Hello,

We build cleaning equipment for solar farms, facades and roofs, and sell it through dealers who also train the crews and do the repairs. We want to add a cleaning drone: a battery-powered multirotor that washes dirty spots with water jets from its own tank. We expect to sell 150 a year. It is a premium tool, so reliability comes before price, but dealers will compare it with a rented lift.

It should hold 30 L of water with a mild, neutral cleaner, and be able to lift 40 kg for denser liquids and extras. Crews need solid jets, 10 L/min in all at 3 MPa. The jets must leave at least 0.8 m ahead of the nearest rotor tip, so the aircraft can stay off the wall. From a full load it should fly for 12 minutes with a fifth of the charge left. If one motor stops at full load, it must still come down under control.

Two people carry it, so we want 56 kg with the battery in and the tank dry. The rotor tips must stay within a circle of 3.6 m, the size of our landing pad. Packed for the road it must stand on a trailer floor of 1.6 by 1.6 m. Whatever carries the jets may come off first, with a tool. The rest of the packing, and changing the battery, is a job for bare hands, and nothing heavy may drop on them.

It works outdoors in its own spray. Dealers must be able to change a blade, a motor or its controller with ordinary hand tools.

Regards

**Design reasoning**

**What the load asks of the rotors**

1. **Size for 104 kg.** I expect about 64 kg dry, above the 56 kg asked, and add the 40 kg load. Six rotors then hover at 104 × 9.81 / 6 = 170 N each. An arm is rated for 330 N, at which water and battery weigh about double.

2. **Six rotors.** Inside the 3.6 m circle, with 54 mm between tips, four rotors could have 6.7 m² of disc, six 6.4 m² and eight 5.8 m². Four lose because one stopped motor brings the aircraft down. Eight lose disc area and add two drives. I use 1,041 mm propellers on a 1,095 mm radius, so the tips sweep 3,231 mm.

3. **Direct-drive outrunners.** I estimate 7.6 N m at 2,420 rpm in hover and 15 N m at 3,300 rpm for 327 N. The motor gives 0.1 N m/A: 8.8 N m rated at 88 A and 15 N m at 150 A. A reducer would add a wearing part for torque that the motor already has. Two sealed 6002 bearings carry the shaft.

4. **Moulded folding blades.** At 1,800 a year in two hands, two moulds for PA6-GF30 are justified. A blade with its bush pulls 0.208 kg × 0.197 m × (346 rad/s)² = 4.9 kN. A 12 mm pin, held in the hub below and a bridge above, takes this in double shear. The nylon eye is weaker: its two sides of 6 × 22 mm see 19 MPa before any notch effect, and their creep and fatigue life isn't shown yet. It has to be worked out, then proven by spinning.

**Arms that pack small and cannot drop**

5. **Fold downward on a level pin under the tube.** Sideways folding loses: the lamp end, 595 mm beyond the joint, would run into the next joint, 585 mm along the hexagon. With the pin below, thrust presses the upper faces together. At 330 N × 525 mm = 173 N m, over 62 mm from pin to upper edge, the 8 mm pin sees 2.8 kN, or 28 MPa in double shear.

6. **The latch carries only weight and landing shocks.** Its link pulls 800 N at 77 mm from the pin, or 61 N m, against the arm's own 16 N m. That covers 3.8 times the weight; the landing shock has still to be measured. It locks past dead centre, and a spring catch is the second lock.

7. **A friction brake in the hinge.** Set to slip at 32 N m, twice the arm's weight, it holds the arm at any angle. At 20 N m it would hold only 20 / 16 = 1.25 times that weight, too little to guard a hand. Lifting takes (32 + 16) N m / 0.525 m = 91 N at the motor. Acetal buffers end the fold at 110°; the arm above the lance stops at 89°.

8. **7075 tubes, 45 mm across.** The inner wall is 1.5 mm: 330 N × 867 mm gives 286 N m at the hub clamp and 133 MPa. The outer wall is 1 mm, at 101 MPa where it leaves the hinge. Carbon laminate would save about 1.2 kg over twelve tubes, but aluminium takes cross screws and a wire slot without local plies. I accept the mass for the first test flights.

9. **A hub of two plates 54 mm apart.** The arm's moment becomes 5.5 kN in each plate, carried by two 6 mm coiled pins per clamp and plate, with the screws' friction in reserve.

**Water, battery and lance around one centre**

10. **Tank below, battery in a well on top of it.** The pack slides in from behind at 363 mm above the ground. On the hub it would have to be lifted to over 720 mm, among the rotors. Two pins hold its front and two star knobs its rear.

11. **The lance runs beside the tank.** The tank's neck and the pump fill the middle, so the lance is clamped to the left brace, 254 mm off centre. The jets' recoil, 0.167 kg/s × 77 m/s = 13 N, turns the aircraft with only 3.3 N m. A 30 mm aluminium tube carries a 10 mm stainless pipe, whose 0.5 mm wall sees 27 MPa at 3 MPa.

12. **A bought plunger pump.** The water needs 500 W, and the motor is rated at 750 W. Two 1.2 mm jets pass about 5 L/min each. A strainer with 0.8 mm slots protects them.

**Current in a wet aircraft**

13. **One 66.6 V, 60 Ah pack.** Loaded hover with the pump on takes an estimated 210 A, and all drives at peak 555 A. The anti-spark connector carries 350 A, or 600 A for 30 s. To stop, the radio disarms the drives; then pulling the connector cuts their supply. The distribution board is potted, and the flight controller and radio are IP65. Each motor's feed has its own 80 A fuse in a sealed holder beside the board: the pack's fuse must pass 555 A, and would let an arm's 5.3 mm² wires burn. The small fuse passes the 90 A peak for the seconds that it lasts. At 160 A it opens within 15 s, in which the wires warm by about 90 °C; their silicone stands 200 °C.

14. **Wires inside the arms.** Two power wires and a signal lead cross each hinge in a conduit, with three loose turns in the inner tube as slack. Hoses run outside: 10 mm bore to the pump and 6 mm from it.

**Making, at 150 aircraft a year**

- Hub clamps, hinge halves and motor mounts: sawn from extruded 6061 sections, then milled; each starts from one constant profile.
- Controller boxes and propeller hubs: milled from solid.
- Hub plates: cut flat from 7075 and drilled.
- Tank: rotationally moulded HDPE, 4 mm, with welded bosses whose blind inserts keep screws out of the water.
- Canopy: vacuum-formed ASA with 3° of draft.
- Skids and braces: bent 6061 tube, welded, then aged and powder coated.
- Bought: motor windings and magnets, controllers, battery, pump, bearings, connectors, hoses and jets.

**Assembly and service**

1. Fit clamps, potted board and posts to the lower plate; hang the skids below, then tape the motor fuses to the plate.
2. Build each arm complete with motor and latch, and clamp it in the hub.
3. Lay on the upper plate, drive its pins, then screw it down.
4. Fit the avionics.
5. Bolt in the tank with its pump; then fit the lance and pressure hose.
6. Add canopy, propellers and battery.

Four screws from below free a motor with its box and expose the controller. Four screws and two bolts lift the bridge off the blades. With the canopy off, a short spanner reaches a motor's fuse from the side, between the plates.

**Check against the brief**

- **30 L tank:** met by estimate: about 41 L inside, less some 6 L of air that the shoulders above the neck's opening can trap. HDPE stands a neutral cleaner; for the pump's seals its maker must confirm it.
- **40 kg lift:** to be tested. Thrust is 6 × 327 / 1,020 = 1.9 times the weight. The hardest-worked motor needs an estimated 8.4 N m of its rated 8.8, which is a thin margin.
- **10 L/min at 3 MPa:** to be tested; the pump is rated for it, but hose and pipe take a little of the pressure, so it must be set above 3 MPa, if its maker allows that.
- **Jets 0.8 m ahead of the tips:** met, 0.93 m.
- **12 minutes with a fifth left:** 48 Ah / 210 A = 13.7 minutes; to be tested.
- **One motor stopped:** to be tested. Four rotors can give 1,308 N against 1,020 N, but need about 11.4 N m each, above their rating, so the aircraft must land at once; how long the windings stand this has to be worked out.
- **56 kg dry:** missed, by about 8.6 kg. With 30 L aboard it takes off at about 95 kg. Carbon tubes must save 1.2 kg after all, and the battery the other 7.4 kg: 4.0 kWh in 19.6 kg takes about 204 Wh/kg instead of 148. The tubes' local plies at screws and wire slot, and whether such cells can give 555 A, have to be worked out.
- **3.6 m circle:** met, 3.23 m.
- **1.6 m trailer floor:** met, about 1.43 by 1.39 m with the lance off and the blades laid along their arms. Only light friction would keep the blades there on the road, so six red hook-and-loop straps, 25 mm wide and 1 m long, are to come with the aircraft; they aren't in the model yet. One on each arm goes round both blades and the tube, and passes once between the blades to keep their edges apart.
- **Packing and battery by hand:** no tool is needed, but whether the brake, set to twice the arm's weight, still holds the arms when wet or worn is to be tested. The battery weighs 27 kg, a heavy lift for one person, so two must lift it by its two handles; the lighter cells bring it to about 20 kg.
- **Own spray:** to be tested; the hub bay itself is open, and battery, pump and satellite receivers must be ordered with a protection rating, which they lack so far.
- **Repair with hand tools:** met, but blades must be replaced as pairs matched by their moment.
- **Price:** not costed; before release it must be worked out and set against a rented lift.

Other weak spots: the blade's flutter speed is unproven and needs a whirl test above 3,300 rpm. The lance sags about 30 mm and will nod at about 3 Hz, which the flight controller must be tuned not to excite.

**Open points, not yet in the model that follows**

- Lighter tubes and cells: first test flights can go ahead without them, release can't.
- Blade straps: needed before the first road trip.
- Protection ratings of battery, pump and satellite receivers: needed before the first test with water.

design.py (build123d, millimetres) builds the pieces and their assembly, and ends with product, the parts list, where each made piece names the folder of its shop programs. Its other words: bodies: what moves as one, the first standing still; joins: how the copies of a body hold; joints: a tree, each at 0 in the pose drawn; stops: copies that meet at the end of a range; cables: drawn only; order: each copy with the way it comes from, and how far; show: about six seconds of the product at work; comes_out: pulls right out; in_place: wound, tied or threaded where it sits; limbs: a latch, tab or flap that bends as part of its piece; carries: the load of its use; yearly: how many are made in a year; spec: the ratings, loads, sizes and flows of such a product; turn: leaves its place by turning; drives: what moves each axis; tools: tool points with their payload; balances: it walks, flies, swims or balances. Part 1 of 4:

FILE: design.py
"""Cleaning hexacopter with a 30 L tank and a spot lance. The lance points to -y; arm 1 lies along +x."""

import functools
import math

from build123d import *


# ---------------------------------------------------------------- layout
ARMS, MOTOR_R, ARM_Z = 6, 1095, 695  # in an arm's frame x runs outward and z counts from the tube's axis
PROP_D = 1041
TAP_DRILL = {3: 2.5, 4: 3.3, 5: 4.2, 6: 5, 8: 6.8}
CLEAR = {3: 3.4, 4: 4.5, 5: 5.5, 6: 6.6, 8: 9}
PITCH = {3: 0.5, 4: 0.7, 5: 0.8, 6: 1, 8: 1.25}

# ---------------------------------------------------------------- arm tubes
TUBE_D, INNER_WALL, OUTER_WALL = 45, 1.5, 1
TUBE_SEAT, RAW_BORE, SLIT = 45.05, 44.2, 1.6
INNER_TUBE, OUTER_TUBE = (166, 555), (590, 1160)

# ---------------------------------------------------------------- hub
PLATE_R, EAR_R, LOWER_T, UPPER_T = 204, 228, 2.5, 2
HATCH_D, VENT_D, VENT_R = 150, 44, 135  # the power board comes out through the hatch
CLAMP_L, CLAMP_W, CLAMP_H, CLAMP_EAR, CLAMP_RING = 60, 70, 54, 9, 52
CLAMP_X = EAR_R - CLAMP_L
TOP_SCREWS = [(x, y) for x in (175, 202) for y in (-28, 28)]
BOTTOM_SCREWS = [(x, y) for x in (175, 220) for y in (-28, 28)]
CANOPY_SCREWS = [(222, -28), (222, 28)]
ROOT_PINCHES, ROOT_JAWS, HEAD_HOLE, KEY_HOLE = [(188.5, 29.5), (212, 29.5)], (-10, 6), 8, 5
DECK_Z, ROOF_Z = ARM_Z - CLAMP_H / 2, ARM_Z + CLAMP_H / 2
BELLY_Z = DECK_Z - LOWER_T
# coiled spring pins take the arm's moment into both plates; they are driven one by one once the plate lies on, and give to holes that stand 0.15 apart
CLAMP_DOWELS, DOWEL_D, DOWEL_L, DOWEL_DEPTH, DOWEL_HOLE = [(181, 19), (205, -19)], 6, 12, 8, 6.1
ROOT_STUD = 198  # a screw in a hole of the tube sets the arm's length and roll
POST_D, POST_THREAD, POST_AT = 10, 14, (46, 166)
BOARD_R, BOARD_T, BOARD_LIFT, BOARD_HOLE_R = 62, 3.2, 5.5, 54
BOARD_HOLES = [(BOARD_HOLE_R * math.cos(math.radians(a)), BOARD_HOLE_R * math.sin(math.radians(a))) for a in (30, 150, 210, 330)]
BATTERY_PAD, LEAD_HOLE, LEAD_D = 18, 9.5, 11  # leads of 35 mm2
BRANCH_Y, BRANCH_PINS, BRANCH_HOLE, SENSE_AT = 50, 8, 2.4, (-12, -36)
BULK_CAPS, BULK_CAP_D, DIVIDER_AT, DIVIDER_SIZE = [(0, -24), (0, 24)], 16, (-15.5, -28.5), (9, 6, 1.6)
OUTLET_R, OUTLET_SIZE, OUTLET_PINS, OUTLET_PIN_D, OUTLET_HOLE = 48, (12, 24, 26), 12, 5, 5.3  # one keyed connector toward each arm
POT_WALL, POT_GAP, POT_COVER, POT_BOSS = 1.2, 1, 4, 8  # the board is potted in a tray
SOCKET_AT, SOCKET_SIZE, SOCKET_SCREW, SOCKET_POLES = (148, -36), (24, 42), 27, 10
PUMP_LEAD_AT, PUMP_LEAD_D, PANEL_D, TIE_ZS = (-140, 44), 6.5, 16, (560, 400)
FUSES, FUSE_H = [(0, 104), (0, -92)], 42  # pump and regulator; their caps unscrew from below
MOTOR_FUSE, MOTOR_FUSE_AT = (70, 20, 28), (108, 9)  # one in each arm's red wire; it is reached from the side, between the plates
BUNG_L, BUNG_LIP, BUNG_WIRES = 8, 2, [(7, -2, 5), (-7, -2, 5), (0, 7, 3)]  # shuts each tube round its wires (y, z, diameter)
TRAY_SIZE, TRAY_T, DAMPER_H = (150, 170), 1.5, 15
# on four hollow silicone balls the tray's 250 g swing at 19 Hz upright and 9 Hz sideways, well under the rotors' 32 to 55 Hz
DAMPER_D, DAMPER_WALL, DAMPER_NECK, DAMPER_BORE, DAMPER_LIP = 18, 1, 8, 5, (11, 1)
DAMPERS = [(x, y) for x in (-48, 48) for y in (-70, 70)]

# ---------------------------------------------------------------- canopy
CANOPY_Z, CANOPY_H, CANOPY_R, CANOPY_WALL, DRAFT = 666, 157, 221, 1.6, 3
DOME_R, DOME_Y, CANOPY_EDGE, SKIRT = 380, -15, 3, 12
SCOOP_APEX, SCOOP_DEPTH, SCOOP_LEAN, SCOOP_WAYS = (92, -50), 13, 25, (-88, 36)
CHEEK_AT, CHEEK_R, CHEEK_DEPTH = (232, -112), 92, 18
BROW_R, BROW_W, NOTCH_D, NOTCH_X, NOTCH_H = 235, 85, 70, 242.5, 54
CREASE_W, CREASE_OUT = 18, 3
BROW_Z = ROOF_Z + UPPER_T - CANOPY_Z

# ---------------------------------------------------------------- hinge and latch (x from the joint face)
HINGE_R, SLEEVE_D, SLEEVE_FLAT, SIDE_FLAT = 585, 51, 26, 27
INNER_L, OUTER_L = 93, 55
FOLD_PIN, FOLD_PIN_D, FOLD_PIN_L, KNUCKLE_R = (-15, -36), 8, 30, 9
FOLD_END, LANCE_ARM, LANCE_ARM_END = 110, 5, 89  # the arm that folds over the lance has a thicker buffer and stops short of it
HEEL_FLAT, HEEL_WAY, HEEL_R, HEEL_SLOPE = (14, 24), -35, 1.5, 60  # the knuckle has a heel, whose flat meets the buffer this far from the pin
BUFFER_X, BUFFER_PIN, BUFFER_PIN_D, BUFFER_PIN_L = (-46, -29), (-35, -33), 5, 30  # the pin is tight in the buffer and free in the cheeks
BUSH_D, BUSH_L, BUSH_PROUD, BORE_BEVEL = 10, 10, 0.8, 0.8  # the bushes' ends carry the friction washers
# the nut is tightened until the hinge slips at 32 N m, with about 8 kN on the washers; the arm's weight makes 16 N m at most, so it stays where it is left
FRICTION_WASHER, CONE_WASHER, FLANGE_NUT = (18, 10.1, 1), (18, 8.4, 2, 2.4), (14.2, 1.1)
# fork and tongue are each milled to +-0.02 in one set-up; the nut springs the cheeks in by the play
FORK_W, TONGUE_W, TONGUE_STOCK, FORK_PLAY, FORK_CORNER, FORK_MOUTH = 29, 19, 0.5, 0.1, 1, (6, 1)
FORK_GAP, FORK_X = TONGUE_W + 2 * FRICTION_WASHER[2] + FORK_PLAY, -46
CHEEKS, KEEPER_RIB = (6.3, 11), (0, 6)  # inner and outer face of each pair of fins
# both clamps' lugs are as wide as the tongue and solid up to a narrow slit; their tips meet once the tube is gripped, so a tight screw can't crush it
LUG_Z, LUG_SCREW_Z, LUG_END, LUG_SLIT = -35.5, -30, -57, 0.6
INNER_LUG, OUTER_LUG = (-82, -70), (35, 47)
INNER_STUD, OUTER_STUD = -65, 38
SAW_D, SAW_Z, INNER_SLIT, OUTER_SLIT = 50, -42, -62, 33
# a draw latch: the link pulls on the lever 1.2 past the pivot's dead centre, and is set to 800 N by its thread
LATCH_PIN, LATCH_PIN_D, LATCH_PIN_L, TRUNNION, TRUNNION_D = (-16, 39.5), 5, 8, (-25, 40.7), 8
LINK_D, LINK_L, LINK_SLOT, LINK_DROP, LATCH_ANGLE = 4, 70, 4.4, 44.7, 53
KEEPER_X, LEDGE_Z, LEDGE_DEPTH = 41, (SLEEVE_FLAT, 35, 36.5), 4
INNER_TOP, OUTER_TOP, ROOT_R = 46, 42.7, 5.5
LEVER_W, LEVER_EYE, LEVER_Z, LEVER_END, LEVER_SLOT, LEVER_SLOT_END = 12, 7, (44.5, 48.5), 55, 4.6, 22
CATCH_T, CATCH_BEND, CATCH_W, CATCH_SCREWS = 0.6, 2.5, 10, (32, 41)  # a leaf on the lever snaps under a ledge of the outer half
HOOK_X, HOOK_Z, HOOK_RAMP = (48, 59), 34.3, 10  # its hook is level on top, so a pull on the lever can't cam it out, and has a 45 degree lead-in below
CATCH_PATH = [(26, LEVER_Z[1] + CATCH_T / 2), (HOOK_X[1], LEVER_Z[1] + CATCH_T / 2), (HOOK_X[1], HOOK_Z), (HOOK_X[0], HOOK_Z), (HOOK_X[0] + HOOK_RAMP, HOOK_Z - HOOK_RAMP), (79, 32)]
CATCH_ROOT, CATCH_LEAF, CATCH_SWING = (58, 0, 47.5), [(48, -6, 24), (82, 6, 44)], 15  # a finger under the tab bends the leaf clear of the ledge

# ---------------------------------------------------------------- drive (x from the rotor axis)
BOX_X, BOX_W, BOX_Z, BOX_CORNER, BOX_WALL, BOX_ROOF = (-95, 53), 68, (25.5, 53), 4, 2, 4
HUMP_X, HUMP_W, HUMP_Z = (-90, -67), 54, 63
THIN_ROOF_X, THIN_ROOF_W = (-82, -28), 48  # inboard of the motor's seat the roof is as thin as the walls
MOUNT_RING, MOUNT_X, PLATFORM_Z, JAW_Z = 50, -59, 21, 13.5  # a screw from below enters the tube on the rotor's axis, and sets that upright
MOUNT_SLIT = 0.8  # the jaw lands on the platform once the tube is gripped, so its screws tighten fully and can't crush the tube
BOX_SCREWS = [(x, y) for x in (-50, 46) for y in (-29, 29)]
WIRE_SLOT_X, WIRE_SLOT, SLOT_LINER = -76, (30, 16), (1.5, 19, 1)  # the liner's wall, lower edge and lip
# the motor's plug hangs on its leads and floats 1 mm each way in the box's roof; the screwed controller's sockets stand within 0.6 of the slot, and the lead-in catches 1.8
PHASE_X, PHASE_BODY, PHASE_FLOAT, PHASE_FLANGE = 35, (10, 26), 1, (3, 2)  # the flange's rim and thickness
PHASE_D, PHASE_YS, PHASE_PIN = 5.5, (-8, 0, 8), (5.5, 9)
ESC_X, ESC_W, ESC_H, ESC_PLUG = (-30, 48), 44, 13, (22, 22, 11)
ESC_SCREWS, ESC_EAR, ESC_HOLE = [(9, -27.5), (9, 27.5)], (7, 1.5), 3.2  # they press it on a film of heat paste
JAW_RELIEF = (-38, 34), 25.5  # between the pinch screws
BEARING_BORE, BEARING_D, BEARING_W, BEARING_SEAT = 15, 32, 9, 31.98  # 6002-2RS
FLOATING_SEAT, PRELOAD_WASHER = 32.02, (31.5, 27, 1.5)  # the upper bearing floats on a wave spring
PILOT_D, PILOT_H, CARRIER_D, CARRIER_T, CARRIER_TOP = 37, 3, 126, 3, 96
STATOR_BORE, STATOR_D, STATOR_Z, WINDING, COIL_R, COIL_SIZE = 52, 118, (68, 90), 6, 48, (16, 6)
MOTOR_SCREW_R, MOTOR_THREAD, CARRIER_VENT = 22, 9, (47, 22)
RIM_NOTCHES, RIM_NOTCH_D, RIM_NOTCH_DEPTH = 24, 10, 2  # air inlets under the bell
CARRIER_HOLLOW_D, CARRIER_HOLLOW_Z = 44, (68, 82)  # between the bearings
BELL_D, BELL_Z, BELL_FLOOR, BOSS_D, BOSS_Z = 130, (57.5, 104), 100.5, 64, 108
MAGNET_D, MAGNET_Z, POLES, SLOTS = 126, (66, 92), 42, 36
BELL_WINDOW_R, BELL_WINDOW_D, VENTS, VENT_Z, VENT_CUT = 47, 24, 12, (95, 97.5), (24, 3.6)
BELL_SEAM = (93, 0.8, 0.4)  # height, width and depth of the line between the bell's skirt and its crown
TRIM_R = 58  # eight tapped holes take the set screws that balance the bell to G6.3
SHAFT_D, SHAFT_HEAD, SHAFT_HOLLOW, SPACER_D, COLLAR = 14.99, (20, 2), (9, 38), (19.5, 15.1), (19.5, 6.5, 3)

# ---------------------------------------------------------------- propeller
HUB_SIZE, HUB_T, PILLAR_D, BRIDGE_Z, BRIDGE_W, BRIDGE_END_T = (120, 46), 8, 9, (146, 152), 42, 6
PILLARS = [(-22.5, 0), (22.5, 0), (0, -16), (0, 16)]
# eye and neck are fuller than those of a carbon blade, as moulded nylon bears less
BLADE_X, BLADE_EYE, BLADE_T, BLADE_WASHER, BLADE_STOWED = 48, 38, 22, (24, 12.1, 1.5), (80, -100)
BLADE_BUSH_D, BLADE_KNURL = 26, 18  # moulded in; the eye is a solid strap round it
BLADE_SPRING = (20, 12.5, 1)  # a thin wave spring under each blade sets its friction
BLADE_SWING = (114, 114)  # back and forward, until the blade meets a pillar of its hub
BLADE_Z = BOSS_Z + HUB_T + BLADE_SPRING[2] + BLADE_WASHER[2] + BLADE_T / 2
BRIDGE_END_Z = BLADE_Z + BLADE_T / 2 + BLADE_WASHER[2]
# from the eye: distance, chord, leading edge ahead of the axis, thickness, blade angle, height of the axis, and how much of the neck's arch is left
# the blade angles and the rise are those that lift 104 kg at 2400 rpm with a blade of glass-filled nylon
BLADE_ROWS = [(0, 37.6, 18.8, 21.4, 0, -11.2, 1), (8, 37.6, 18.8, 20, 0, -11.1, 1), (16, 37.6, 18.8, 18.2, 0, -10.6, 1), (32, 41, 19.5, 14.2, 2.5, -8.4, 0.8), (51, 53, 22, 10.8, 8, -4.7, 0.4),
              (72, 68, 25.5, 9.2, 15, -1, 0.1), (100, 85, 31, 8.6, 19, 2, 0), (135, 90, 32, 8.4, 19, 4, 0), (180, 86, 31, 8, 17, 5.5, 0), (235, 76, 28, 7.2, 15, 6.5, 0),
              (295, 64, 24, 6.2, 13, 7, 0), (355, 52, 19, 4.8, 11.5, 7, 0), (410, 40, 13, 3.6, 10.5, 7, 0), (450, 28, 6, 2.7, 10, 7, 0), (PROP_D / 2 - BLADE_X, 14, -3, 2, 9.5, 7, 0)]
# control points of the back, as shares of chord and thickness: the airfoil is solid and carries its mass forward against flutter
AIRFOIL = [(0, 0), (0.02, 0.48), (0.06, 1), (0.15, 1.14), (0.3, 1.25), (0.45, 0.9), (0.65, 0.45), (0.85, 0.24), (1, 0)]
ARCH = [(0, 0), (0.01, 0.9), (0.02, 1), (0.03, 1), (0.5, 1), (0.97, 1), (0.98, 1), (0.99, 0.9), (1, 0)]
# a shallow hollow under the crown, which deepens to a channel under the neck, keeps the wall to what a mould packs
HOLLOW = [(0.04, 0), (0.08, 0.33), (0.12, 0.6), (0.18, 1.3), (0.28, 1.46), (0.38, 0.8), (0.48, 0.37), (0.55, 0.27), (0.62, 0)]
CHANNEL = [(0.13, 0), (0.14, 0.9), (0.15, 1), (0.16, 1), (0.5, 1), (0.84, 1), (0.85, 1), (0.86, 0.9), (0.87, 0)]
BLADE_EDGE, BLADE_WALL, ARCH_ROOF, EYE_TAPER = 1, 6.3, 5, 0.25
EYE_RIM, CHANNEL_W, CHANNEL_TOP, CHANNEL_CORNER = 1.2, 27.2, 5, 1  # the channel ends at a thin rim round the bush
GATE_Y, GATE_Z, GATE_STUB = (-2.5, 2.5), (-BLADE_T / 2, 4 - BLADE_T / 2), 0.5  # what is left of the mould's gate behind the eye
BLADE_PIN_D, BLADE_PIN_HEAD, BLADE_PIN_SEAT = 12, (16, 2.5), 3  # pressed up through the hub and seated in the bridge

# ---------------------------------------------------------------- lamp (z along the tube)
LAMP_X, LENS_D, LENS_SKIRT, LENS_DOME_D, LENS_L, LENS_WALL = 1149, 52, 15.2, 42, 31, 2.5
GUARD_W, GUARD_R, LAMP_SCREW = 24, 35, 7
LAMP_BOARD_D, LAMP_BOARD_T = 44.6, 1.6
LAMP_SEAT = OUTER_TUBE[1] - LAMP_X

# ---------------------------------------------------------------- landing gear
LEG_D, LEG_WALL, BEND_R = 28, 2, 65
HIP, FOOT, WAIST = (185, 148, 643), (404, 358, LEG_D / 2), (184, 0, LEG_D / 2)
LEG_END, SADDLES = 162, (140, 66)  # inward from the hip
SADDLE_W, SADDLE_L, SADDLE_BOLT, SADDLE_GAP, CAP_EAR, SADDLE_SINK = 52, 24, 20, 0.75, 12, (10, 17.5)
BRACE_D, BRACE_WALL, BRACE_X, BRACE_Z, BRACE_KNEE, COPE_SHORT, WELD_VENT = 25, 3, 254, 310.5, 160, 11, 3
TAB_Y, TAB_SIZE, TAB_T, TAB_HOLE = 75, (58, 56), 4, 34

# ---------------------------------------------------------------- tank
TANK_Y, TANK_WALL, TANK_EDGE, NECK_EDGE, TANK_BLEND = 24, 4, 8, 15, 6
TANK_ROWS = [(148, 88, 112, 30), (322, 238, 260, 66), (343, 238, 260, 66), (473, 208, 257, 64)]  # z, half width, half length, corner
RECESS_Y, RECESS_W, RECESS_X, RECESS_Z = 84, 56, 203, 347
WELL_W, WELL_Y, WELL_Z = 228, -200, 355
NECK_W, NECK_Y, NECK_Z, NECK_CORNER, CHUTE_EDGE = 124, (-428, -293), 520, 27, 21
CHUTE_AT, CHUTE_ANGLE, CHUTE_BACK = (-420, 445), 42, [(-293, 474), (-205, 358)]
FILLER_Y, FILLER_D, FILLER_Z, FILLER_BORE = -360, 80, 545, 66
SUMP, DRAIN_D, DRAIN_Z, DRAIN_BORE = ((140, 148), (88, 130)), 64, 108, 48
SPOUT_FLANGE, SPOUT_SPIGOT, RELIEF_W = (6, 3), 3, 5  # spin-welded spouts
CAP_PITCH, GASKET_T, GASKET_SQUEEZE = 3, 2, 0.3
FILLER_SEAL, FILLER_SQUEEZE = (81, 68, 3), 0.9  # closed-cell foam, so that a hand shuts and opens the cap
FILLER_CAP, DRAIN_CAP = (120, 22, 5, 18), (80, 17, 10, 10)  # outside, depth, floor, flutes
CAP_HOLLOW = (49.5, 10)  # middle radius and width of a ring between the filler cap's thread and its grip
STRAINER_D, STRAINER_T, STRAINER_SLOT, STRAINER_PITCH = 50, 0.5, 0.8, 2.5  # finer than the jets
BOSS_FLANGE, BOSS_SPIGOT, CRADLE_LIFT = (50, 3), (28, 17), 6
PAD_SIZE, PAD_GROOVE = (80, 58, 12), (36, 8)
INSERT_HOLE, INSERT_L, PAD_INSERT_HOLE, PAD_INSERT_L = 13.5, 15, 7.6, 10  # 0.5 and 0.4 under the knurls of 14 and 8, which the melt fills

# ---------------------------------------------------------------- battery, pump, lance
PACK_W, PACK_RIB, PACK_Y, PACK_TOP, PACK_NOSE, PACK_FOOT = 212, 2, (-165, 205), 533, 10, (160, 51, 6)
PACK_LID, PACK_SEAM, PACK_SCREW = 16, 28, (8, 4)  # down from the top; the lid's two screws are sunk in its front
GRIP_D, GRIP_WELL, REAR_GRIP = 22, (110, 130, 60), (110, 52, 450)  # a sunk handle on top and a bow behind
CRADLE_T, CRADLE_RAIL, CRADLE_Y, CRADLE_PLAY, CRADLE_PIN = 2, 30, 276, 1, (70, 20, 8)
CRADLE_BOLTS, PACK_NUTS, CLINCH_HOLE = [(x, y) for x in (-70, 70) for y in (-120, 185)], [(-60, 240), (60, 240)], 8.75
CRADLE_Z = WELL_Z + CRADLE_LIFT
PUMP_S, PUMP_LIFT, PUMP_D, PUMP_L, PUMP_HEAD, PUMP_PORT = 218, 31, 48, 154, (70, 54, 56), 128
PUMP_FEET = [(x, s) for x in (-30, 30) for s in (44, 84)]
LANCE_D, LANCE_WALL, LANCE_Z, LANCE_Y = 30, 1, 274.5, (-2300, 190)
PIPE_D, PIPE_WALL, PIPE_SOCKET, PIPE_FLOAT = 10, 0.5, 19, 3  # an O-ring seals each end; the pipe is bonded at the rear, and slides at the front as it warms and cools
O_RING, O_RING_GROOVE = (10, 2), (13.2, 5, 2.65)  # the groove's diameter, start and width
PIPE_SPACER, PIPE_SPACERS, SPACER_END = (27.6, 9.9, 8), 6, 60  # bored 0.1 under the pipe
END_D, END_L, END_SEAT, END_NOSE, PORT_D, PORT_PITCH = 36, 65, 25, 22, 14, 1.5  # M14 x 1.5 pressure port to DIN 3852
PORT_STUD, JET_STUD, ELBOW_STUD = 12, 8, 8
LANCE_CLAMP_Y, LANCE_CLAMP_L, LANCE_CLAMP_WALL, LANCE_CLAMP_T = 122, 24, 3, 12
HEAD_SIZE, HEAD_GALLERY, JET_X, JET_D, JET_PITCH = (72, 38, 22), 21, 20, 9.73, 0.907  # G1/8 nozzle seats
SUCTION_HOSE, PRESSURE_HOSE, ELBOW_D, ELBOW_DROP, ELBOW_WAY = (14, 10), (10, 6), 16, 13, 220

BASE = (Align.CENTER, Align.CENTER, Align.MIN)
HANG = (Align.CENTER, Align.CENTER, Align.MAX)
SUB = Mode.SUBTRACT


# ================================================================ helpers
def rod(d, start, way, length):
    """A cylinder from a point along a direction: a hole or a pin."""
    return Solid.make_cylinder(d / 2, length, Plane(origin=start, z_dir=way))


def drilled(d, start, way, depth):
    """A blind hole with the drill's point."""
    tip = Plane(origin=Vector(start) + Vector(way) * depth, z_dir=way)
    return rod(d, start, way, depth) + Solid.make_cone(d / 2, 0, d / 2 / math.tan(math.radians(70)), tip)


def outline(points):
    """A face from corners (u, v) or (u, v, radius)."""
    face = Face(Wire.make_polygon([(p[0], p[1], 0) for p in points]))
    for p in points:
        if len(p) > 2:
            face = face.fillet_2d(p[2], [face.vertices().sort_by_distance((p[0], p[1], 0))[0]])
    return face if face.normal_at().Z > 0 else -face


def turned(points):
    """A round piece from its half section (radius, z)."""
    with BuildPart() as piece:
        with BuildSketch(Plane.XZ):
            add(outline(points))
        revolve(axis=Axis.Z)
    return piece.part


def ring(outside, inside, height):
    with BuildPart() as piece:
        with BuildSketch():
            Circle(outside / 2)
            Circle(inside / 2, mode=SUB)
        extrude(amount=height)
    return piece.part


def span(x, y, z):
    """A block between the given limits."""
    return Solid.make_box(x[1] - x[0], y[1] - y[0], z[1] - z[0], Plane(origin=(x[0], y[0], z[0])))


def round_arms(points):
    """Points of one arm, repeated for all six."""
    return [tuple(Vector(*p).rotate(Axis.Z, 360 / ARMS * k))[:2] for k in range(ARMS) for p in points]


# ================================================================ canopy
def hull(points):
    return ConvexPolyhedron(points, mode=Mode.PRIVATE)


def leaning(points, top, lean, z0=0, below=0):
    """A prism on a convex outline at z0, whose walls lean in by an angle (outward if negative)."""
    wire = outline(points).outer_wire()
    level = lambda z: wire.offset_2d((z0 - z) * math.tan(math.radians(lean)), kind=Kind.INTERSECTION) if z != z0 else wire
    return hull([(v.X, v.Y, z) for z in (z0 - below, top) for v in level(z).vertices()])


def dome(depth):
    return Solid.make_sphere(DOME_R - depth, Plane(origin=(0, DOME_Y, CANOPY_H - DOME_R), x_dir=(0, 0, -1), z_dir=(1, 0, 0)))


@functools.cache
def canopy_core():
    """The canopy as a solid with sharp edges, smaller all round by their radius, and with a skirt below its rim."""
    inset = CANOPY_EDGE
    corner_r = CANOPY_R - inset / math.cos(math.radians(15))
    slope = math.tan(math.radians(SCOOP_LEAN))
    with BuildPart() as body:
        add(leaning([tuple(Vector(corner_r, 0).rotate(Axis.Z, 30 * k))[:2] for k in range(12)], CANOPY_H + 10, DRAFT, below=SKIRT))
        # a crease down the middle of each panel
        crease = leaning([(180, -CREASE_W / 2 + inset), (CANOPY_R + CREASE_OUT - inset, -CREASE_W / 2 + inset), (CANOPY_R + CREASE_OUT - inset, CREASE_W / 2 - inset), (180, CREASE_W / 2 - inset)], 110, DRAFT, below=SKIRT)
        with PolarLocations(0, ARMS, start_angle=30):
            add(crease)
        add(dome(inset), mode=Mode.INTERSECT)
        # a scoop on each side of the spine, and a cheek below it
        front, rear = (Vector(1, 0).rotate(Axis.Z, a) for a in SCOOP_WAYS)
        middle, half = (front + rear).normalized(), math.radians(SCOOP_WAYS[1] - SCOOP_WAYS[0]) / 2
        apex = Vector(*SCOOP_APEX) + middle * ((100 * slope - inset / math.cos(math.radians(SCOOP_LEAN))) / math.sin(half))
        scoop = leaning([tuple(p)[:2] for p in (apex, apex + front * 600, apex + rear * 600)], 170, -SCOOP_LEAN, z0=45) - dome(SCOOP_DEPTH + inset)
        cheek_r = CHEEK_R + inset / math.cos(math.radians(SCOOP_LEAN))
        cheek = Solid.make_cone(cheek_r - 55 * slope, cheek_r + 50 * slope, 105, Plane(origin=(*CHEEK_AT, 45), x_dir=(1, 0, 0), z_dir=(0, 0, 1))) - dome(CHEEK_DEPTH + inset)
        for cut in (scoop, cheek):
            add([cut, cut.mirror(Plane.YZ)], mode=SUB)
        # a brow over each arm
        half_w = BROW_W / 2 - inset
        brow = leaning([(170, -half_w), (BROW_R - inset, -half_w), (BROW_R - inset, half_w), (170, half_w)], BROW_Z + CANOPY_WALL - inset, DRAFT, below=SKIRT)
        with PolarLocations(0, ARMS):
            add(brow)
    return body.part.solid()


def canopy_body(inset):
    """Its outside, or with inset its inside."""
    return canopy_core().offset_3d([], CANOPY_EDGE - inset, kind=Kind.ARC)


def make_canopy():
    inside, outside = canopy_body(CANOPY_WALL), canopy_body(0)
    with BuildPart() as canopy:
        add(outside)
        add(inside, mode=SUB)
        split(bisect_by=Plane.XY)
        with PolarLocations(NOTCH_X, ARMS):
            Cylinder(NOTCH_D / 2, NOTCH_H, align=BASE, mode=SUB)
        add([rod(CLEAR[3], (*p, BROW_Z - 1), (0, 0, 1), 5) for p in round_arms(CANOPY_SCREWS)], mode=SUB)
    return canopy.part


# ================================================================ tank (in the aircraft's frame)
CHUTE_WAY = Vector(0, 1, 0).rotate(Axis.X, -CHUTE_ANGLE)
CHUTE_OUT = Vector(0, 0, -1).rotate(Axis.X, -CHUTE_ANGLE)
PUMP_PLANE = Plane(origin=Vector(0, *CHUTE_AT) + CHUTE_WAY * PUMP_S, x_dir=(-1, 0, 0), z_dir=CHUTE_OUT)
FLANK_DOWN = Vector(TANK_ROWS[0][1] - TANK_ROWS[1][1], 0, TANK_ROWS[0][0] - TANK_ROWS[1][0]).normalized()
FLANK_OUT = Vector(-FLANK_DOWN.Z, 0, FLANK_DOWN.X)
BELT = Vector(TANK_ROWS[1][1], 0, TANK_ROWS[1][0])
TAB_ROOT = BELT + FLANK_DOWN * (Vector(BRACE_X, 0, BRACE_Z) - BELT).dot(FLANK_DOWN)
TABS = [Rot(0, 0, turn) * Location(Plane(origin=TAB_ROOT + Vector(0, y, 0), x_dir=FLANK_DOWN, z_dir=FLANK_OUT)) for turn in (0, 180) for y in (-TAB_Y, TAB_Y)]
TANK_BOSSES = [tab * Pos(TAB_HOLE, 0) for tab in TABS]
CRADLE_BOSSES = [Pos(x, y, WELL_Z) for x, y in CRADLE_BOLTS]
PUMP_BOLTS = [Location(PUMP_PLANE) * Pos(x, s, PAD_SIZE[2]) for x, s in PUMP_FEET]
OPENINGS = [((0, FILLER_Y, NECK_Z), Vector(0, 0, -1), FILLER_BORE + 2 * SPOUT_SPIGOT), ((0, TANK_Y, SUMP[1][1]), Vector(0, 0, 1), DRAIN_BORE + 2 * SPOUT_SPIGOT),
            *((tuple(boss.position), (boss * Pos(0, 0, -1)).position - boss.position, BOSS_SPIGOT[0]) for boss in TANK_BOSSES + CRADLE_BOSSES)]
FILLER_SPOUT, DRAIN_SPOUT = (FILLER_D, FILLER_BORE, FILLER_Z - NECK_Z), (DRAIN_D, DRAIN_BORE, SUMP[1][1] - DRAIN_Z)


def shrunk(solid, inset):
    """A faceted body with all its faces moved inward, or outward if inset is negative."""
    return solid.solid().offset_3d([], -inset, kind=Kind.INTERSECTION)


def tank_barrel():
    """The faceted body, with the battery's well and two recesses in each side, smaller all round by the radius of its edges."""
    barrel = hull([(i * (w - a), TANK_Y + j * (l - b), z) for z, w, l, c in TANK_ROWS for a, b in ((0, c), (c, 0)) for i in (-1, 1) for j in (-1, 1)])
    top = TANK_ROWS[-1][0] + 20
    well = hull([(i * (WELL_W / 2 + d), y, z) for z, d in ((WELL_Z, 0), (top, 3)) for i in (-1, 1) for y in (WELL_Y - d, 340)])
    recess = hull([(x, j * (RECESS_W / 2 + d), z) for z, d in ((RECESS_Z, 0), (top, 2)) for j in (-1, 1) for x in (RECESS_X - d, 270)])
    with BuildPart() as core:
        add(shrunk(barrel, TANK_EDGE))
        add(shrunk(well, -TANK_EDGE), mode=SUB)
        with Locations(*(Pos(0, TANK_Y + y) * Rot(0, 0, turn) for y in (-RECESS_Y, RECESS_Y) for turn in (0, 180))):
            add(shrunk(recess, -TANK_EDGE), mode=SUB)
    return core.part


def tank_neck():
    under = lambda y: CHUTE_AT[1] - (y - CHUTE_AT[0]) * math.tan(math.radians(CHUTE_ANGLE))
    half = NECK_W / 2
    with BuildPart() as neck:
        with BuildSketch(Plane.YZ):
            Polygon((NECK_Y[0], NECK_Z), (NECK_Y[0], under(NECK_Y[0])), (-105, under(-105)), (-60, 260), CHUTE_BACK[1], CHUTE_BACK[0], (NECK_Y[1], NECK_Z), align=None)
        extrude(amount=half, both=True)
        for side in (-1, 1):
            split(bisect_by=Plane(origin=(side * half, NECK_Y[0] + NECK_CORNER, 0), z_dir=(side, -1, 0)), keep=Keep.BOTTOM)
            split(bisect_by=Plane(origin=Vector(side * (half - CHUTE_EDGE), *CHUTE_AT), z_dir=CHUTE_OUT + Vector(side, 0, 0)), keep=Keep.BOTTOM)
        fillet(neck.edges(), NECK_EDGE)
    return neck.part


def grown(solid, by):
    """A body with a skin all round, which rounds its edges."""
    return solid.solid().offset_3d([], by, kind=Kind.ARC)


@functools.cache
def tank_body(inset):
    """Its outside, or with inset the room inside. The parts are joined oversize and shrunk back, which blends them."""
    (wide, high), (narrow, low) = SUMP
    sump = turned([(0, low), (narrow / 2, low, TANK_EDGE), (wide / 2, high), (wide / 2 - 10, high + 10), (0, high + 10)])
    parts = [grown(tank_barrel(), TANK_EDGE + TANK_BLEND), *(grown(p, TANK_BLEND) for p in (tank_neck(), Pos(0, TANK_Y) * sump))]
    with BuildPart() as body:
        add(parts)
    return grown(body.part, -TANK_BLEND - inset)


def make_tank():
    inside, outside = tank_body(TANK_WALL), tank_body(0)
    with BuildPart() as tank:
        add(outside)
        add(inside, mode=SUB)
        add([rod(d, Vector(at) - way, way, TANK_WALL + 2) for at, way, d in OPENINGS], mode=SUB)
    return tank.part


def spout_section(d, bore, length):
    """From the mouth round the outside to the spigot; z = 0 lies on the tank."""
    r, (wider, flange), spigot = d / 2, SPOUT_FLANGE, bore / 2 + SPOUT_SPIGOT - 0.1
    root, relief = r - 0.7 * CAP_PITCH, flange + RELIEF_W
    return [(bore / 2, length), (r - 2, length), (r, length - 2), (r, relief), (root, relief), (root, flange), (r + wider, flange), (r + wider, 0),
            (spigot, 0), (spigot, 0.5 - TANK_WALL), (spigot - 0.5, -TANK_WALL), (bore / 2, -TANK_WALL)]


def boss_section(flange):
    """From the spigot's end round the outside into the insert's hole, which is blind, so no water gets by; z = 0 lies on the tank."""
    r, end, floor = BOSS_SPIGOT[0] / 2 - 0.1, -BOSS_SPIGOT[1], flange - INSERT_L - 2
    return [(0, end), (r - 1, end), (r, end + 1), (r, 0), (BOSS_FLANGE[0] / 2, 0), (BOSS_FLANGE[0] / 2, flange), (INSERT_HOLE / 2, flange), (INSERT_HOLE / 2, floor), (0, floor)]


def make_tank_boss():
    return turned(boss_section(BOSS_FLANGE[1]))


def make_cradle_boss():
    return turned(boss_section(CRADLE_LIFT))


PAD_S, PAD_HOLE = (PUMP_FEET[0][1] + PUMP_FEET[1][1]) / 2, PAD_INSERT_L + 1


def make_pump_pad():
    """Welded on the outside of the chute, whose wall stays whole; the pump's motor lies in the groove."""
    w, l, h = PAD_SIZE
    with BuildPart() as pad:
        with BuildSketch():
            with Locations((0, PAD_S)):
                RectangleRounded(w, l, 6)
        extrude(amount=h)
        with Locations((0, PAD_S, h)):
            Box(PAD_GROOVE[0], l, PAD_GROOVE[1], align=HANG, mode=SUB)
        add([rod(PAD_INSERT_HOLE, (*p, h), (0, 0, -1), PAD_HOLE) for p in PUMP_FEET], mode=SUB)
    return pad.part


def make_filler_spout():
    return turned(spout_section(*FILLER_SPOUT))


def make_drain_spout():
    return turned(spout_section(*DRAIN_SPOUT))


# ================================================================ blades
def blade_plane(row):
    """The plane of a blade section: x runs from the leading edge back along the chord."""
    x, chord, lead, depth, angle, rise, arch = row
    back = Vector(0, -1, 0).rotate(Axis.X, angle)
    return Plane(origin=Vector(x, 0, rise) - back * lead, x_dir=back, z_dir=(-1, 0, 0))


def mix(a, b, share):
    return a + (b - a) * share


def blade_curves(row):
    """The control points of a section's back and of its hollow."""
    chord, depth, arch = row[1], row[3], row[6]
    land, hollow = mix(0.6, 0.1, arch) * BLADE_EDGE, max(depth - mix(BLADE_WALL, ARCH_ROOF, arch), 0.1)
    curve = lambda outer, root, share, base, rise: [(land + mix(a[0], b[0], share) * (chord - 2 * land), base + mix(a[1], b[1], share) * rise) for a, b in zip(outer, root)]
    return curve(AIRFOIL, ARCH, arch, BLADE_EDGE, depth - BLADE_EDGE), curve(HOLLOW, CHANNEL, arch * (2 - arch), 0, hollow)


def blade_section(row):
    chord, (back, under) = row[1], blade_curves(row)
    land = back[0][0]
    with BuildLine() as section:
        Bezier(*back)
        Polyline(back[-1], (chord, BLADE_EDGE / 2), (chord - land, 0), under[-1])
        Bezier(*under[::-1])
        Polyline(under[0], (land, 0), (0, BLADE_EDGE / 2), back[0])
    return blade_plane(row) * section.wire()


def channel_end(z, less):
    with BuildSketch(Plane.XY.offset(z)) as end:
        with Locations((CHANNEL_CORNER, 0)):
            Rectangle(BLADE_EYE, CHANNEL_W - 2 * less, align=(Align.MIN, Align.CENTER))
        Circle(BLADE_BUSH_D / 2 + EYE_RIM + less, mode=SUB)
        fillet(end.vertices().group_by(Axis.X)[0], CHANNEL_CORNER - less)
    return end.sketch


@functools.cache
def make_blade_ccw():
    """The neck is as wide as the eye, and its two legs run straight into the strap. Blades are weighed on a knife edge and fitted in pairs whose moments agree within 25 g mm."""
    airfoil = Solid.make_loft([blade_section(row) for row in BLADE_ROWS])
    r, t = BLADE_EYE / 2, BLADE_T / 2
    eye = turned([(0, -t), (r, -t), (r - EYE_TAPER, t), (0, t)])
    ends = [channel_end(-t, 0), channel_end(CHANNEL_TOP, EYE_TAPER)]
    with BuildPart() as blade:
        add(eye, rotation=(0, 0, 180))
        split(bisect_by=Plane(origin=(BLADE_BUSH_D / 2 + EYE_RIM, 0, t), z_dir=(1, 0, 1.5)), keep=Keep.BOTTOM)
        loft(ends, ruled=True, mode=SUB)
        add([airfoil, span((-r - GATE_STUB, 1 - r), GATE_Y, GATE_Z)])
        with Locations((0, 0, -t)):
            Box(BLADE_EYE, 2 * BLADE_EYE, t, align=HANG, mode=SUB)
        Cylinder(BLADE_BUSH_D / 2, 2 * BLADE_T, mode=SUB)
    return blade.part


def make_blade_bush():
    """Knurled round its middle. It spreads the pin's load over the eye, and the thrust washers bear on its ends."""
    r, bore, t = BLADE_BUSH_D / 2, BLADE_PIN_D / 2, BLADE_T / 2
    return turned([(bore + 0.5, t), (r, t), (r, -t), (bore + 0.5, -t), (bore, 0.5 - t), (bore, t - 0.5)])


def make_blade_cw():
    one = make_blade_ccw()
    with BuildPart() as blade:
        add(one)
        mirror(about=Plane.XZ, mode=Mode.REPLACE)
    return blade.part


# ================================================================ landing gear (the left side; the right is turned round)
LEG_IN = (Vector(*HIP[:2]) - Vector(*FOOT[:2])).normalized()
LEG_WAY = (Vector(FOOT) - Vector(HIP)).normalized()
HALF_SKID = [Vector(HIP) + LEG_IN * LEG_END, Vector(HIP), Vector(FOOT)]
flipped = lambda p: Vector(p.X, -p.Y, p.Z)
SKID_PATH = [*HALF_SKID, Vector(WAIST), *map(flipped, HALF_SKID[::-1])]
BRACE_END = Vector(HIP) + LEG_WAY * ((BRACE_Z - HIP[2]) / LEG_WAY.Z)
KNEE = Vector(BRACE_X, BRACE_KNEE, BRACE_Z)
BRACE_TIP = BRACE_END + (KNEE - BRACE_END).normalized() * COPE_SHORT
BRACE_PATH = [BRACE_TIP, KNEE, flipped(KNEE), flipped(BRACE_TIP)]
COPES = [(BRACE_END, LEG_WAY), (flipped(BRACE_END), flipped(LEG_WAY))]
CORNERS = [(i, j) for i in (1, -1) for j in (1, -1)]


def saddle_place(inward, i, j):
    """On the leg's axis under the hub, x along the leg."""
    p = Vector(HIP) + LEG_IN * inward
    return Location(Plane(origin=(i * p.X, j * p.Y, p.Z), x_dir=(i * LEG_IN.X, j * LEG_IN.Y, 0), z_dir=(0, 0, 1)))


LEG_CLAMPS = [saddle_place(inward, i, j) for inward in SADDLES for i, j in CORNERS]
CLAMP_BOLTS = [place * Pos(0, s * SADDLE_BOLT) for place in LEG_CLAMPS for s in (-1, 1)]
SADDLE_SCREWS = [tuple(bolt.position)[:2] for bolt in CLAMP_BOLTS]
FREE_POSTS = [(i * POST_AT[0], j * POST_AT[1]) for i, j in CORNERS]
POSTS = [tuple(place.position)[:2] for place in LEG_CLAMPS] + FREE_POSTS


def bent_path(corners, radius):
    """Straights and arcs of one radius through the corners."""
    edges, at = [], corners[0]
    for before, corner, after in zip(corners, corners[1:], corners[2:]):
        u, v = (corner - before).normalized(), (after - corner).normalized()
        reach = radius * math.tan(math.radians(u.get_angle(v)) / 2)
        edges += [Edge.make_line(at, corner - u * reach), Edge.make_tangent_arc(corner - u * reach, u, corner + v * reach)]
        at = corner + v * reach
    return Wire([*edges, Edge.make_line(at, corners[-1])])


def bent_tube(corners, radius, d, bore):
    path = bent_path(corners, radius)
    with BuildPart() as tube:
        with BuildSketch(Plane(origin=corners[0], z_dir=corners[1] - corners[0])):
            Circle(d / 2)
            Circle(bore / 2, mode=SUB)
        sweep(path=path)
    return tube.part


def make_skid():
    return bent_tube(SKID_PATH, BEND_R, LEG_D, LEG_D - 2 * LEG_WALL)


def make_brace():
    tube = bent_tube(BRACE_PATH, BEND_R, BRACE_D, BRACE_D - 2 * BRACE_WALL)
    with BuildPart() as brace:
        add(tube)
        add([rod(LEG_D, end - way * 40, way, 80) for end, way in COPES], mode=SUB)  # coped to the legs
        add(rod(WELD_VENT, (BRACE_X, 0, BRACE_Z), (0, 0, -1), BRACE_D), mode=SUB)  # lets the air out in welding
    return brace.part


def leg_saddle_section():
    w, r = SADDLE_W / 2, LEG_D / 2
    return outline([(-w, SADDLE_GAP, 1), (w, SADDLE_GAP, 1), (w, BELLY_Z - HIP[2], 1), (-w, BELLY_Z - HIP[2], 1)]) - Face(Wire.make_circle(r))


def leg_cap_section():
    w, r = SADDLE_W / 2, LEG_D / 2
    side = [(10, -r - 6, 3), (13.5, -CAP_EAR, 3.2), (w, -CAP_EAR, 1), (w, -SADDLE_GAP, 1)]
    return outline([*((-y, z, f) for y, z, f in side[::-1]), *side]) - Face(Wire.make_circle(r))


def leg_block(section, holes):
    """The origin is on the leg's axis, which runs along x."""
    with BuildPart() as block:
        with BuildSketch(Plane.YZ):
            add(section)
        extrude(amount=SADDLE_L / 2, both=True)
        add([rod(d, (0, y, -30), (0, 0, 1), 60) for d, y in holes], mode=SUB)
    return block.part


def make_leg_saddle():
    """The screw of the post above it is sunk in the seat."""
    block = leg_block(leg_saddle_section(), ((5, -SADDLE_BOLT), (CLEAR[5], 0), (5, SADDLE_BOLT)))
    with BuildPart() as saddle:
        add(block)
        Cylinder(SADDLE_SINK[0] / 2, SADDLE_SINK[1], align=BASE, mode=SUB)
    return saddle.part


def make_leg_cap():
    return leg_block(leg_cap_section(), ((CLEAR[5], -SADDLE_BOLT), (CLEAR[5], SADDLE_BOLT)))


def make_tank_tab():
    with BuildPart() as tab:
        with BuildSketch():
            with Locations((TAB_SIZE[0] / 2 - 10, 0)):
                RectangleRounded(*TAB_SIZE, 6)
            with Locations((TAB_HOLE, 0)):
                Circle(5, mode=SUB)  # an M8 screw with 1 mm of play all round; the tab bears on the insert's face
        extrude(amount=TAB_T)
    return tab.part


# ================================================================ hub
STANDOFF_D = 4.2
OUTLET_HOLES = round_arms([(OUTLET_R, s * OUTLET_PINS / 2) for s in (-1, 1)])
SOCKET_HOLES = [(SOCKET_AT[0], SOCKET_AT[1] + s * SOCKET_SCREW) for s in (-1, 1)]


def hub_plate_outline():
    with BuildSketch() as plate:
        Circle(PLATE_R)
        with PolarLocations(EAR_R / 2, ARMS):
            Rectangle(EAR_R, CLAMP_W)
        fillet(plate.vertices(), 2)
    return plate.sketch


def make_lower_plate():
    shape = hub_plate_outline()
    with BuildPart() as plate:
        with BuildSketch():
            add(shape)
            for d, places in ((CLEAR[4], round_arms(BOTTOM_SCREWS)), (CLEAR[5], POSTS + SADDLE_SCREWS), (STANDOFF_D, BOARD_HOLES), (CLEAR[3], SOCKET_HOLES), (PANEL_D + 0.3, [PUMP_LEAD_AT, *FUSES]),
                              (DOWEL_HOLE, round_arms(CLAMP_DOWELS))):
                with Locations(*places):
                    Circle(d / 2, mode=SUB)
            with Locations(SOCKET_AT):
                RectangleRounded(SOCKET_SIZE[0] + 0.6, SOCKET_SIZE[1] + 0.6, 3, mode=SUB)
        extrude(amount=LOWER_T)
    return plate.part


def make_upper_plate():
    shape = hub_plate_outline()
    with BuildPart() as plate:
        with BuildSketch():
            add(shape)
            for d, places in ((CLEAR[4], round_arms(TOP_SCREWS)), (CLEAR[3], round_arms(CANOPY_SCREWS)), (DAMPER_NECK, DAMPERS), (KEY_HOLE, round_arms(ROOT_PINCHES)), (CLEAR[5], POSTS),
                              (DOWEL_HOLE, round_arms(CLAMP_DOWELS)), (HATCH_D, [(0, 0)]), (VENT_D, [(VENT_R, 0), (-VENT_R, 0)])):
                with Locations(*places):
                    Circle(d / 2, mode=SUB)
        extrude(amount=UPPER_T)
    return plate.part


def root_clamp_section(bore):
    with BuildSketch() as section:
        Circle(CLAMP_RING / 2)
        with GridLocations(0, CLAMP_H - CLAMP_EAR, 1, 2):
            Rectangle(CLAMP_W, CLAMP_EAR)
        with Locations((CLAMP_W / 4, sum(ROOT_JAWS) / 2)):
            Rectangle(CLAMP_W / 2, ROOT_JAWS[1] - ROOT_JAWS[0])
        fillet([v for v in section.vertices() if abs(v.X) < CLAMP_W / 2 - 1], 1)
        fillet([v for v in section.vertices() if abs(v.X) > CLAMP_W / 2 - 1], 0.8)
        with Locations((-SIDE_FLAT / 2, 0)):
            Rectangle(SIDE_FLAT, 10)
        Circle(bore / 2, mode=SUB)
    return section.sketch

def make_root_clamp():
    """In the arm's frame."""
    section, top = root_clamp_section(TUBE_SEAT), CLAMP_H / 2
    with BuildPart() as clamp:
        with BuildSketch(Plane.YZ.offset(CLAMP_X)):
            add(section)
        extrude(amount=CLAMP_L)
        chamfer([e for e in clamp.edges().filter_by(GeomType.CIRCLE) if abs(e.radius - TUBE_SEAT / 2) < 0.01 and e.center().X > EAR_R - 1], 0.5)
        add(span((CLAMP_X, EAR_R), (0, CLAMP_W), (-SLIT / 2, SLIT / 2)), mode=SUB)
        add([rod(d, (*p, top), (0, 0, -1), CLAMP_EAR + 2) for d, places in ((4, TOP_SCREWS), (3, CANOPY_SCREWS), (HEAD_HOLE, ROOT_PINCHES)) for p in places], mode=SUB)
        add([rod(4, (*p, -top), (0, 0, 1), CLAMP_EAR + 2) for p in BOTTOM_SCREWS], mode=SUB)
        add([rod(d, (*p, 0), (0, 0, z / abs(z)), abs(z)) for p in ROOT_PINCHES for d, z in zip((4, CLEAR[4]), ROOT_JAWS)], mode=SUB)
        add([rod(DOWEL_D, (*p, s * top), (0, 0, -s), DOWEL_DEPTH) for p in CLAMP_DOWELS for s in (-1, 1)], mode=SUB)
        add(rod(4, (ROOT_STUD, 0, 0), (0, -1, 0), CLAMP_W), mode=SUB)
    return clamp.part


def make_spacer_post():
    with BuildPart() as post:
        Cylinder(POST_D / 2, CLAMP_H, align=BASE)
        chamfer(post.edges().filter_by(GeomType.CIRCLE), 0.5)
        add([rod(5, (0, 0, z), (0, 0, way), POST_THREAD) for z, way in ((0, 1), (CLAMP_H, -1))], mode=SUB)
        add([drilled(TAP_DRILL[5], (0, 0, z), (0, 0, way), POST_THREAD + 3) for z, way in ((0, 1), (CLAMP_H, -1))], mode=SUB)
    return post.part


def make_power_board():
    with BuildPart() as board:
        with BuildSketch():
            Circle(BOARD_R)
            with Locations(*BOARD_HOLES):
                Circle(1.6, mode=SUB)
            with GridLocations(2 * BATTERY_PAD, 0, 2, 1):
                Circle(LEAD_HOLE / 2, mode=SUB)
            with Locations(*OUTLET_HOLES):
                Circle(OUTLET_HOLE / 2, mode=SUB)
            with GridLocations(BRANCH_PINS, 2 * BRANCH_Y, 2, 2):
                Circle(BRANCH_HOLE / 2, mode=SUB)
        extrude(amount=BOARD_T)
    return board.part


POT_R, POT_H = BOARD_R + POT_GAP, BOARD_LIFT + BOARD_T + POT_COVER


def make_board_tray():
    """The board lies on four bosses, which slip over the standoffs; z = 0 is the deck."""
    with BuildPart() as tray:
        Cylinder(POT_R + POT_WALL, POT_H + 1, align=BASE)
        with Locations((0, 0, POT_WALL)):
            Cylinder(POT_R, POT_H, align=BASE, mode=SUB)
        with Locations(*BOARD_HOLES):
            Cylinder(POT_BOSS / 2, BOARD_LIFT, align=BASE)
            Cylinder(STANDOFF_D / 2 + 0.2, BOARD_LIFT, align=BASE, mode=SUB)
    return tray.part


def make_potting():
    """Resin as poured: it covers all copper and solder. Plugs keep it from the four screws, and the tall parts stand out of it; small parts and leads are drawn as plain rooms"""
    with BuildPart() as resin:
        with Locations((0, 0, POT_WALL)):
            Cylinder(POT_R, POT_H - POT_WALL, align=BASE)
        with Locations(*BOARD_HOLES):
            Cylinder(POT_BOSS / 2, POT_H, align=BASE, mode=SUB)
        with Locations((0, 0, BOARD_LIFT)):
            Cylinder(BOARD_R + 0.1, BOARD_T, align=BASE, mode=SUB)
        with Locations((*DIVIDER_AT, BOARD_LIFT + BOARD_T)):
            Box(*DIVIDER_SIZE, align=BASE, mode=SUB)
        with Locations(*((*p, BOARD_LIFT) for p in BULK_CAPS)):
            Box(BULK_CAP_D - 5, 3, 1.5, align=HANG, mode=SUB)
        with BuildSketch(Plane.XY.offset(BOARD_LIFT + BOARD_T)):
            with PolarLocations(OUTLET_R, ARMS):
                RectangleRounded(*OUTLET_SIZE[:2], 2)
            with Locations(*BULK_CAPS):
                Circle(BULK_CAP_D / 2 + 0.5)
            with GridLocations(2 * BATTERY_PAD, 0, 2, 1):
                Circle(LEAD_D / 2)
        extrude(amount=POT_COVER, mode=SUB)
        add([rod(OUTLET_PIN_D, (*p, BOARD_LIFT), (0, 0, -1), 2) for p in OUTLET_HOLES], mode=SUB)
    return resin.part


def make_avionics_tray():
    with BuildPart() as tray:
        with BuildSketch():
            RectangleRounded(*TRAY_SIZE, 30)
            with Locations(*DAMPERS):
                Circle(DAMPER_NECK / 2, mode=SUB)
            with Locations((45, 0), (-45, 0)):
                SlotOverall(70, 24, rotation=90, mode=SUB)
        extrude(amount=TRAY_T)
    return tray.part


# ================================================================ arms
def arm_tube(ends, wall):
    with BuildPart() as tube:
        with BuildSketch(Plane.YZ.offset(ends[0])):
            Circle(TUBE_D / 2)
            Circle(TUBE_D / 2 - wall, mode=SUB)
        extrude(amount=ends[1] - ends[0])
    return tube.part


def make_inner_tube():
    blank = arm_tube(INNER_TUBE, INNER_WALL)
    with BuildPart() as tube:
        add(blank)
        add([rod(4.1, (x, 0, 0), (0, -1, 0), TUBE_D) for x in (ROOT_STUD, HINGE_R + INNER_STUD)], mode=SUB)
    return tube.part


def make_outer_tube():
    blank = arm_tube(OUTER_TUBE, OUTER_WALL)
    with BuildPart() as tube:
        add(blank)
        add([rod(4.1, (HINGE_R + OUTER_STUD, 0, 0), (0, -1, 0), TUBE_D), rod(4.1, (MOTOR_R, 0, 0), (0, 0, -1), TUBE_D), rod(2.3, (LAMP_X + LAMP_SCREW, 0, 0), (0, 0, -1), TUBE_D)], mode=SUB)
        with BuildSketch():
            with Locations((MOTOR_R + WIRE_SLOT_X, 0)):
                SlotOverall(*WIRE_SLOT)
        extrude(amount=TUBE_D, mode=SUB)
    return tube.part


toward = lambda angle: Vector(1, 0).rotate(Axis.Z, angle)
HEEL = Vector(FOLD_PIN) + toward(HEEL_WAY) * HEEL_FLAT[1]
# the fins above and the rib below, each with the height that it reaches
INNER_FINS = ((CHEEKS, INNER_TOP), ((0, FORK_W / 2), FOLD_PIN[1] - KNUCKLE_R))
OUTER_FINS = ((KEEPER_RIB, OUTER_TOP), ((0, TONGUE_W / 2 + TONGUE_STOCK), math.floor(HEEL.Y)))
LINK_FLOOR = TRUNNION[1] - LINK_D / 2 - 0.05


def hinge_section(fins):
    """The extruded sleeve: fins above for the latch, and a rib below for knuckle and clamp, on a flat that spreads the pin's pull."""
    with BuildSketch() as section:
        Circle(SLEEVE_D / 2)
        Rectangle(2 * SIDE_FLAT, 10)
        for ((inner, outer), reach), haunch in zip(fins, (fins[0][0][1], FORK_W / 2)):
            with Locations((0, math.copysign(SLEEVE_FLAT / 2, reach))):
                Rectangle(2 * haunch, SLEEVE_FLAT)
            with Locations(*((s * (inner + outer) / 2, reach / 2) for s in (-1, 1))):
                Rectangle(outer - inner, abs(reach))
        Circle(RAW_BORE / 2, mode=SUB)
    return section.sketch


def inner_hinge_side():
    (px, pz), f, r, k = FOLD_PIN, SLEEVE_FLAT, ROOT_R, KNUCKLE_R
    b = INNER_LUG[1] + 6
    return outline([(-INNER_L, f), (-INNER_L, -f), (INNER_LUG[0] - 6, LUG_Z, 3), (b, LUG_Z, 3), (b + 2, -f, r), (FORK_X, -f, r), (FORK_X + 6, pz - k, k), (px + k, pz - k, k),
                    (0, -f), (0, 34), (-9, INNER_TOP, 4), (-33, INNER_TOP, 3), (-40, f, r)])


def outer_hinge_side():
    """The knuckle runs round into a hollow, and out along the heel's flat."""
    (px, pz), f, r, k, a = FOLD_PIN, SLEEVE_FLAT, ROOT_R, KNUCKLE_R, OUTER_LUG[0] - 6
    sleeve = outline([(OUTER_L, f), (OUTER_L, OUTER_TOP), (KEEPER_X - 8, OUTER_TOP, 3), (KEEPER_X - 19, f, r), (0, f), (0, pz + k), (px, pz + k), FOLD_PIN, (HEEL.X, HEEL.Y, HEEL_R),
                      (HEEL.X - (f + HEEL.Y) / math.tan(math.radians(HEEL_SLOPE)), -f, r), (a - 2, -f, r), (a, LUG_Z, 3), (OUTER_L, LUG_Z)])
    with BuildSketch() as side:
        add(sleeve)
        with Locations(FOLD_PIN):
            Circle(k)
        fillet(side.vertices().sort_by_distance(Vector(FOLD_PIN) + toward(HEEL_WAY) * k)[0], r)
    return side.face()


# one wall of the fork's slot, from behind the cheeks to its flared mouth
FORK_WALL = [(FORK_X - 5, FORK_GAP / 2), (-FORK_MOUTH[0], FORK_GAP / 2), (FORK_MOUTH[0], FORK_GAP / 2 + 2 * FORK_MOUTH[1])]


def fork_slot():
    plan = outline([*FORK_WALL, *((x, -y) for x, y in FORK_WALL[::-1])])
    with BuildPart() as slot:
        extrude(Pos(0, 0, -SLEEVE_FLAT) * plan, amount=-SLEEVE_FLAT)
        fillet([e for e in slot.edges().group_by(Axis.Z)[-1] if abs(e.center().Y) > 1], FORK_CORNER)
    return slot.part


def hinge_half(length, fins, side, narrowed, seat, slit, lug, stud, pin_hole):
    section = hinge_section(fins)
    mouth, way = seat[0], math.copysign(1, seat[1] - seat[0])
    with BuildPart() as half:
        with BuildSketch(Plane.YZ.offset(length[0])):
            add(section)
        extrude(amount=length[1] - length[0])
        with BuildSketch(Plane.XZ):
            add(side)
        extrude(amount=SLEEVE_D, both=True, mode=Mode.INTERSECT)
        add([span(narrowed, y, (-2 * SLEEVE_FLAT, -SLEEVE_FLAT)) for y in ((TONGUE_W / 2, FORK_W), (-FORK_W, -TONGUE_W / 2))], mode=SUB)
        add(rod(TUBE_SEAT, (mouth, 0, 0), (way, 0, 0), abs(seat[1] - mouth)), mode=SUB)
        # a lead-in for the tube, and a bevel at the joint face for the wires
        for x, inward, d, bevel in ((mouth, way, TUBE_SEAT, 0.5), (0, -way, RAW_BORE, BORE_BEVEL)):
            add(Solid.make_cone(d / 2 + bevel, d / 2 - bevel, 2 * bevel, Plane(origin=(x, 0, 0), z_dir=(inward, 0, 0))), mode=SUB)
        with BuildSketch(Plane.XZ):
            SlotCenterPoint((slit - way * 40, SAW_Z), (slit, SAW_Z), SAW_D)
        extrude(amount=LUG_SLIT / 2, both=True, mode=SUB)
        add([rod(d, (x, 0, LUG_SCREW_Z), (0, s, 0), 20) for x in lug for d, s in ((CLEAR[4], -1), (4, 1))], mode=SUB)
        add(rod(4, (stud, 0, 0), (0, -1, 0), SLEEVE_D), mode=SUB)
        add(rod(pin_hole, (FOLD_PIN[0], -20, FOLD_PIN[1]), (0, 1, 0), 40), mode=SUB)
    return half.part


def make_inner_hinge():
    half = hinge_half((-INNER_L, 0), INNER_FINS, inner_hinge_side(), (-INNER_L, LUG_END), (-INNER_L, INNER_TUBE[1] - HINGE_R), INNER_SLIT, INNER_LUG, INNER_STUD, FOLD_PIN_D)
    slot = fork_slot()
    with BuildPart() as hinge:
        add(half)
        add(slot, mode=SUB)
        add([rod(d, (x, -20, z), (0, 1, 0), 40) for d, (x, z) in ((LATCH_PIN_D, LATCH_PIN), (BUFFER_PIN_D + 0.1, BUFFER_PIN))], mode=SUB)
    return hinge.part


def make_outer_hinge():
    """The rib on top is the keeper: the link lies in its slot with the head behind it, and the catch snaps into the groove at its end."""
    length = (FOLD_PIN[0] - KNUCKLE_R - 1, OUTER_L)
    half = hinge_half(length, OUTER_FINS, outer_hinge_side(), length, (OUTER_L, OUTER_TUBE[0] - HINGE_R), OUTER_SLIT, OUTER_LUG, OUTER_STUD, BUSH_D)
    across = (-KEEPER_RIB[1], KEEPER_RIB[1])
    with BuildPart() as hinge:
        add(half)
        add(span((KEEPER_X, OUTER_L), across, (LEDGE_Z[2], OUTER_TOP)), mode=SUB)
        add(span((0, KEEPER_X), (-LINK_SLOT / 2, LINK_SLOT / 2), (LINK_FLOOR, OUTER_TOP)), mode=SUB)
        add(span((OUTER_L - LEDGE_DEPTH, OUTER_L), across, LEDGE_Z[:2]), mode=SUB)
    return hinge.part
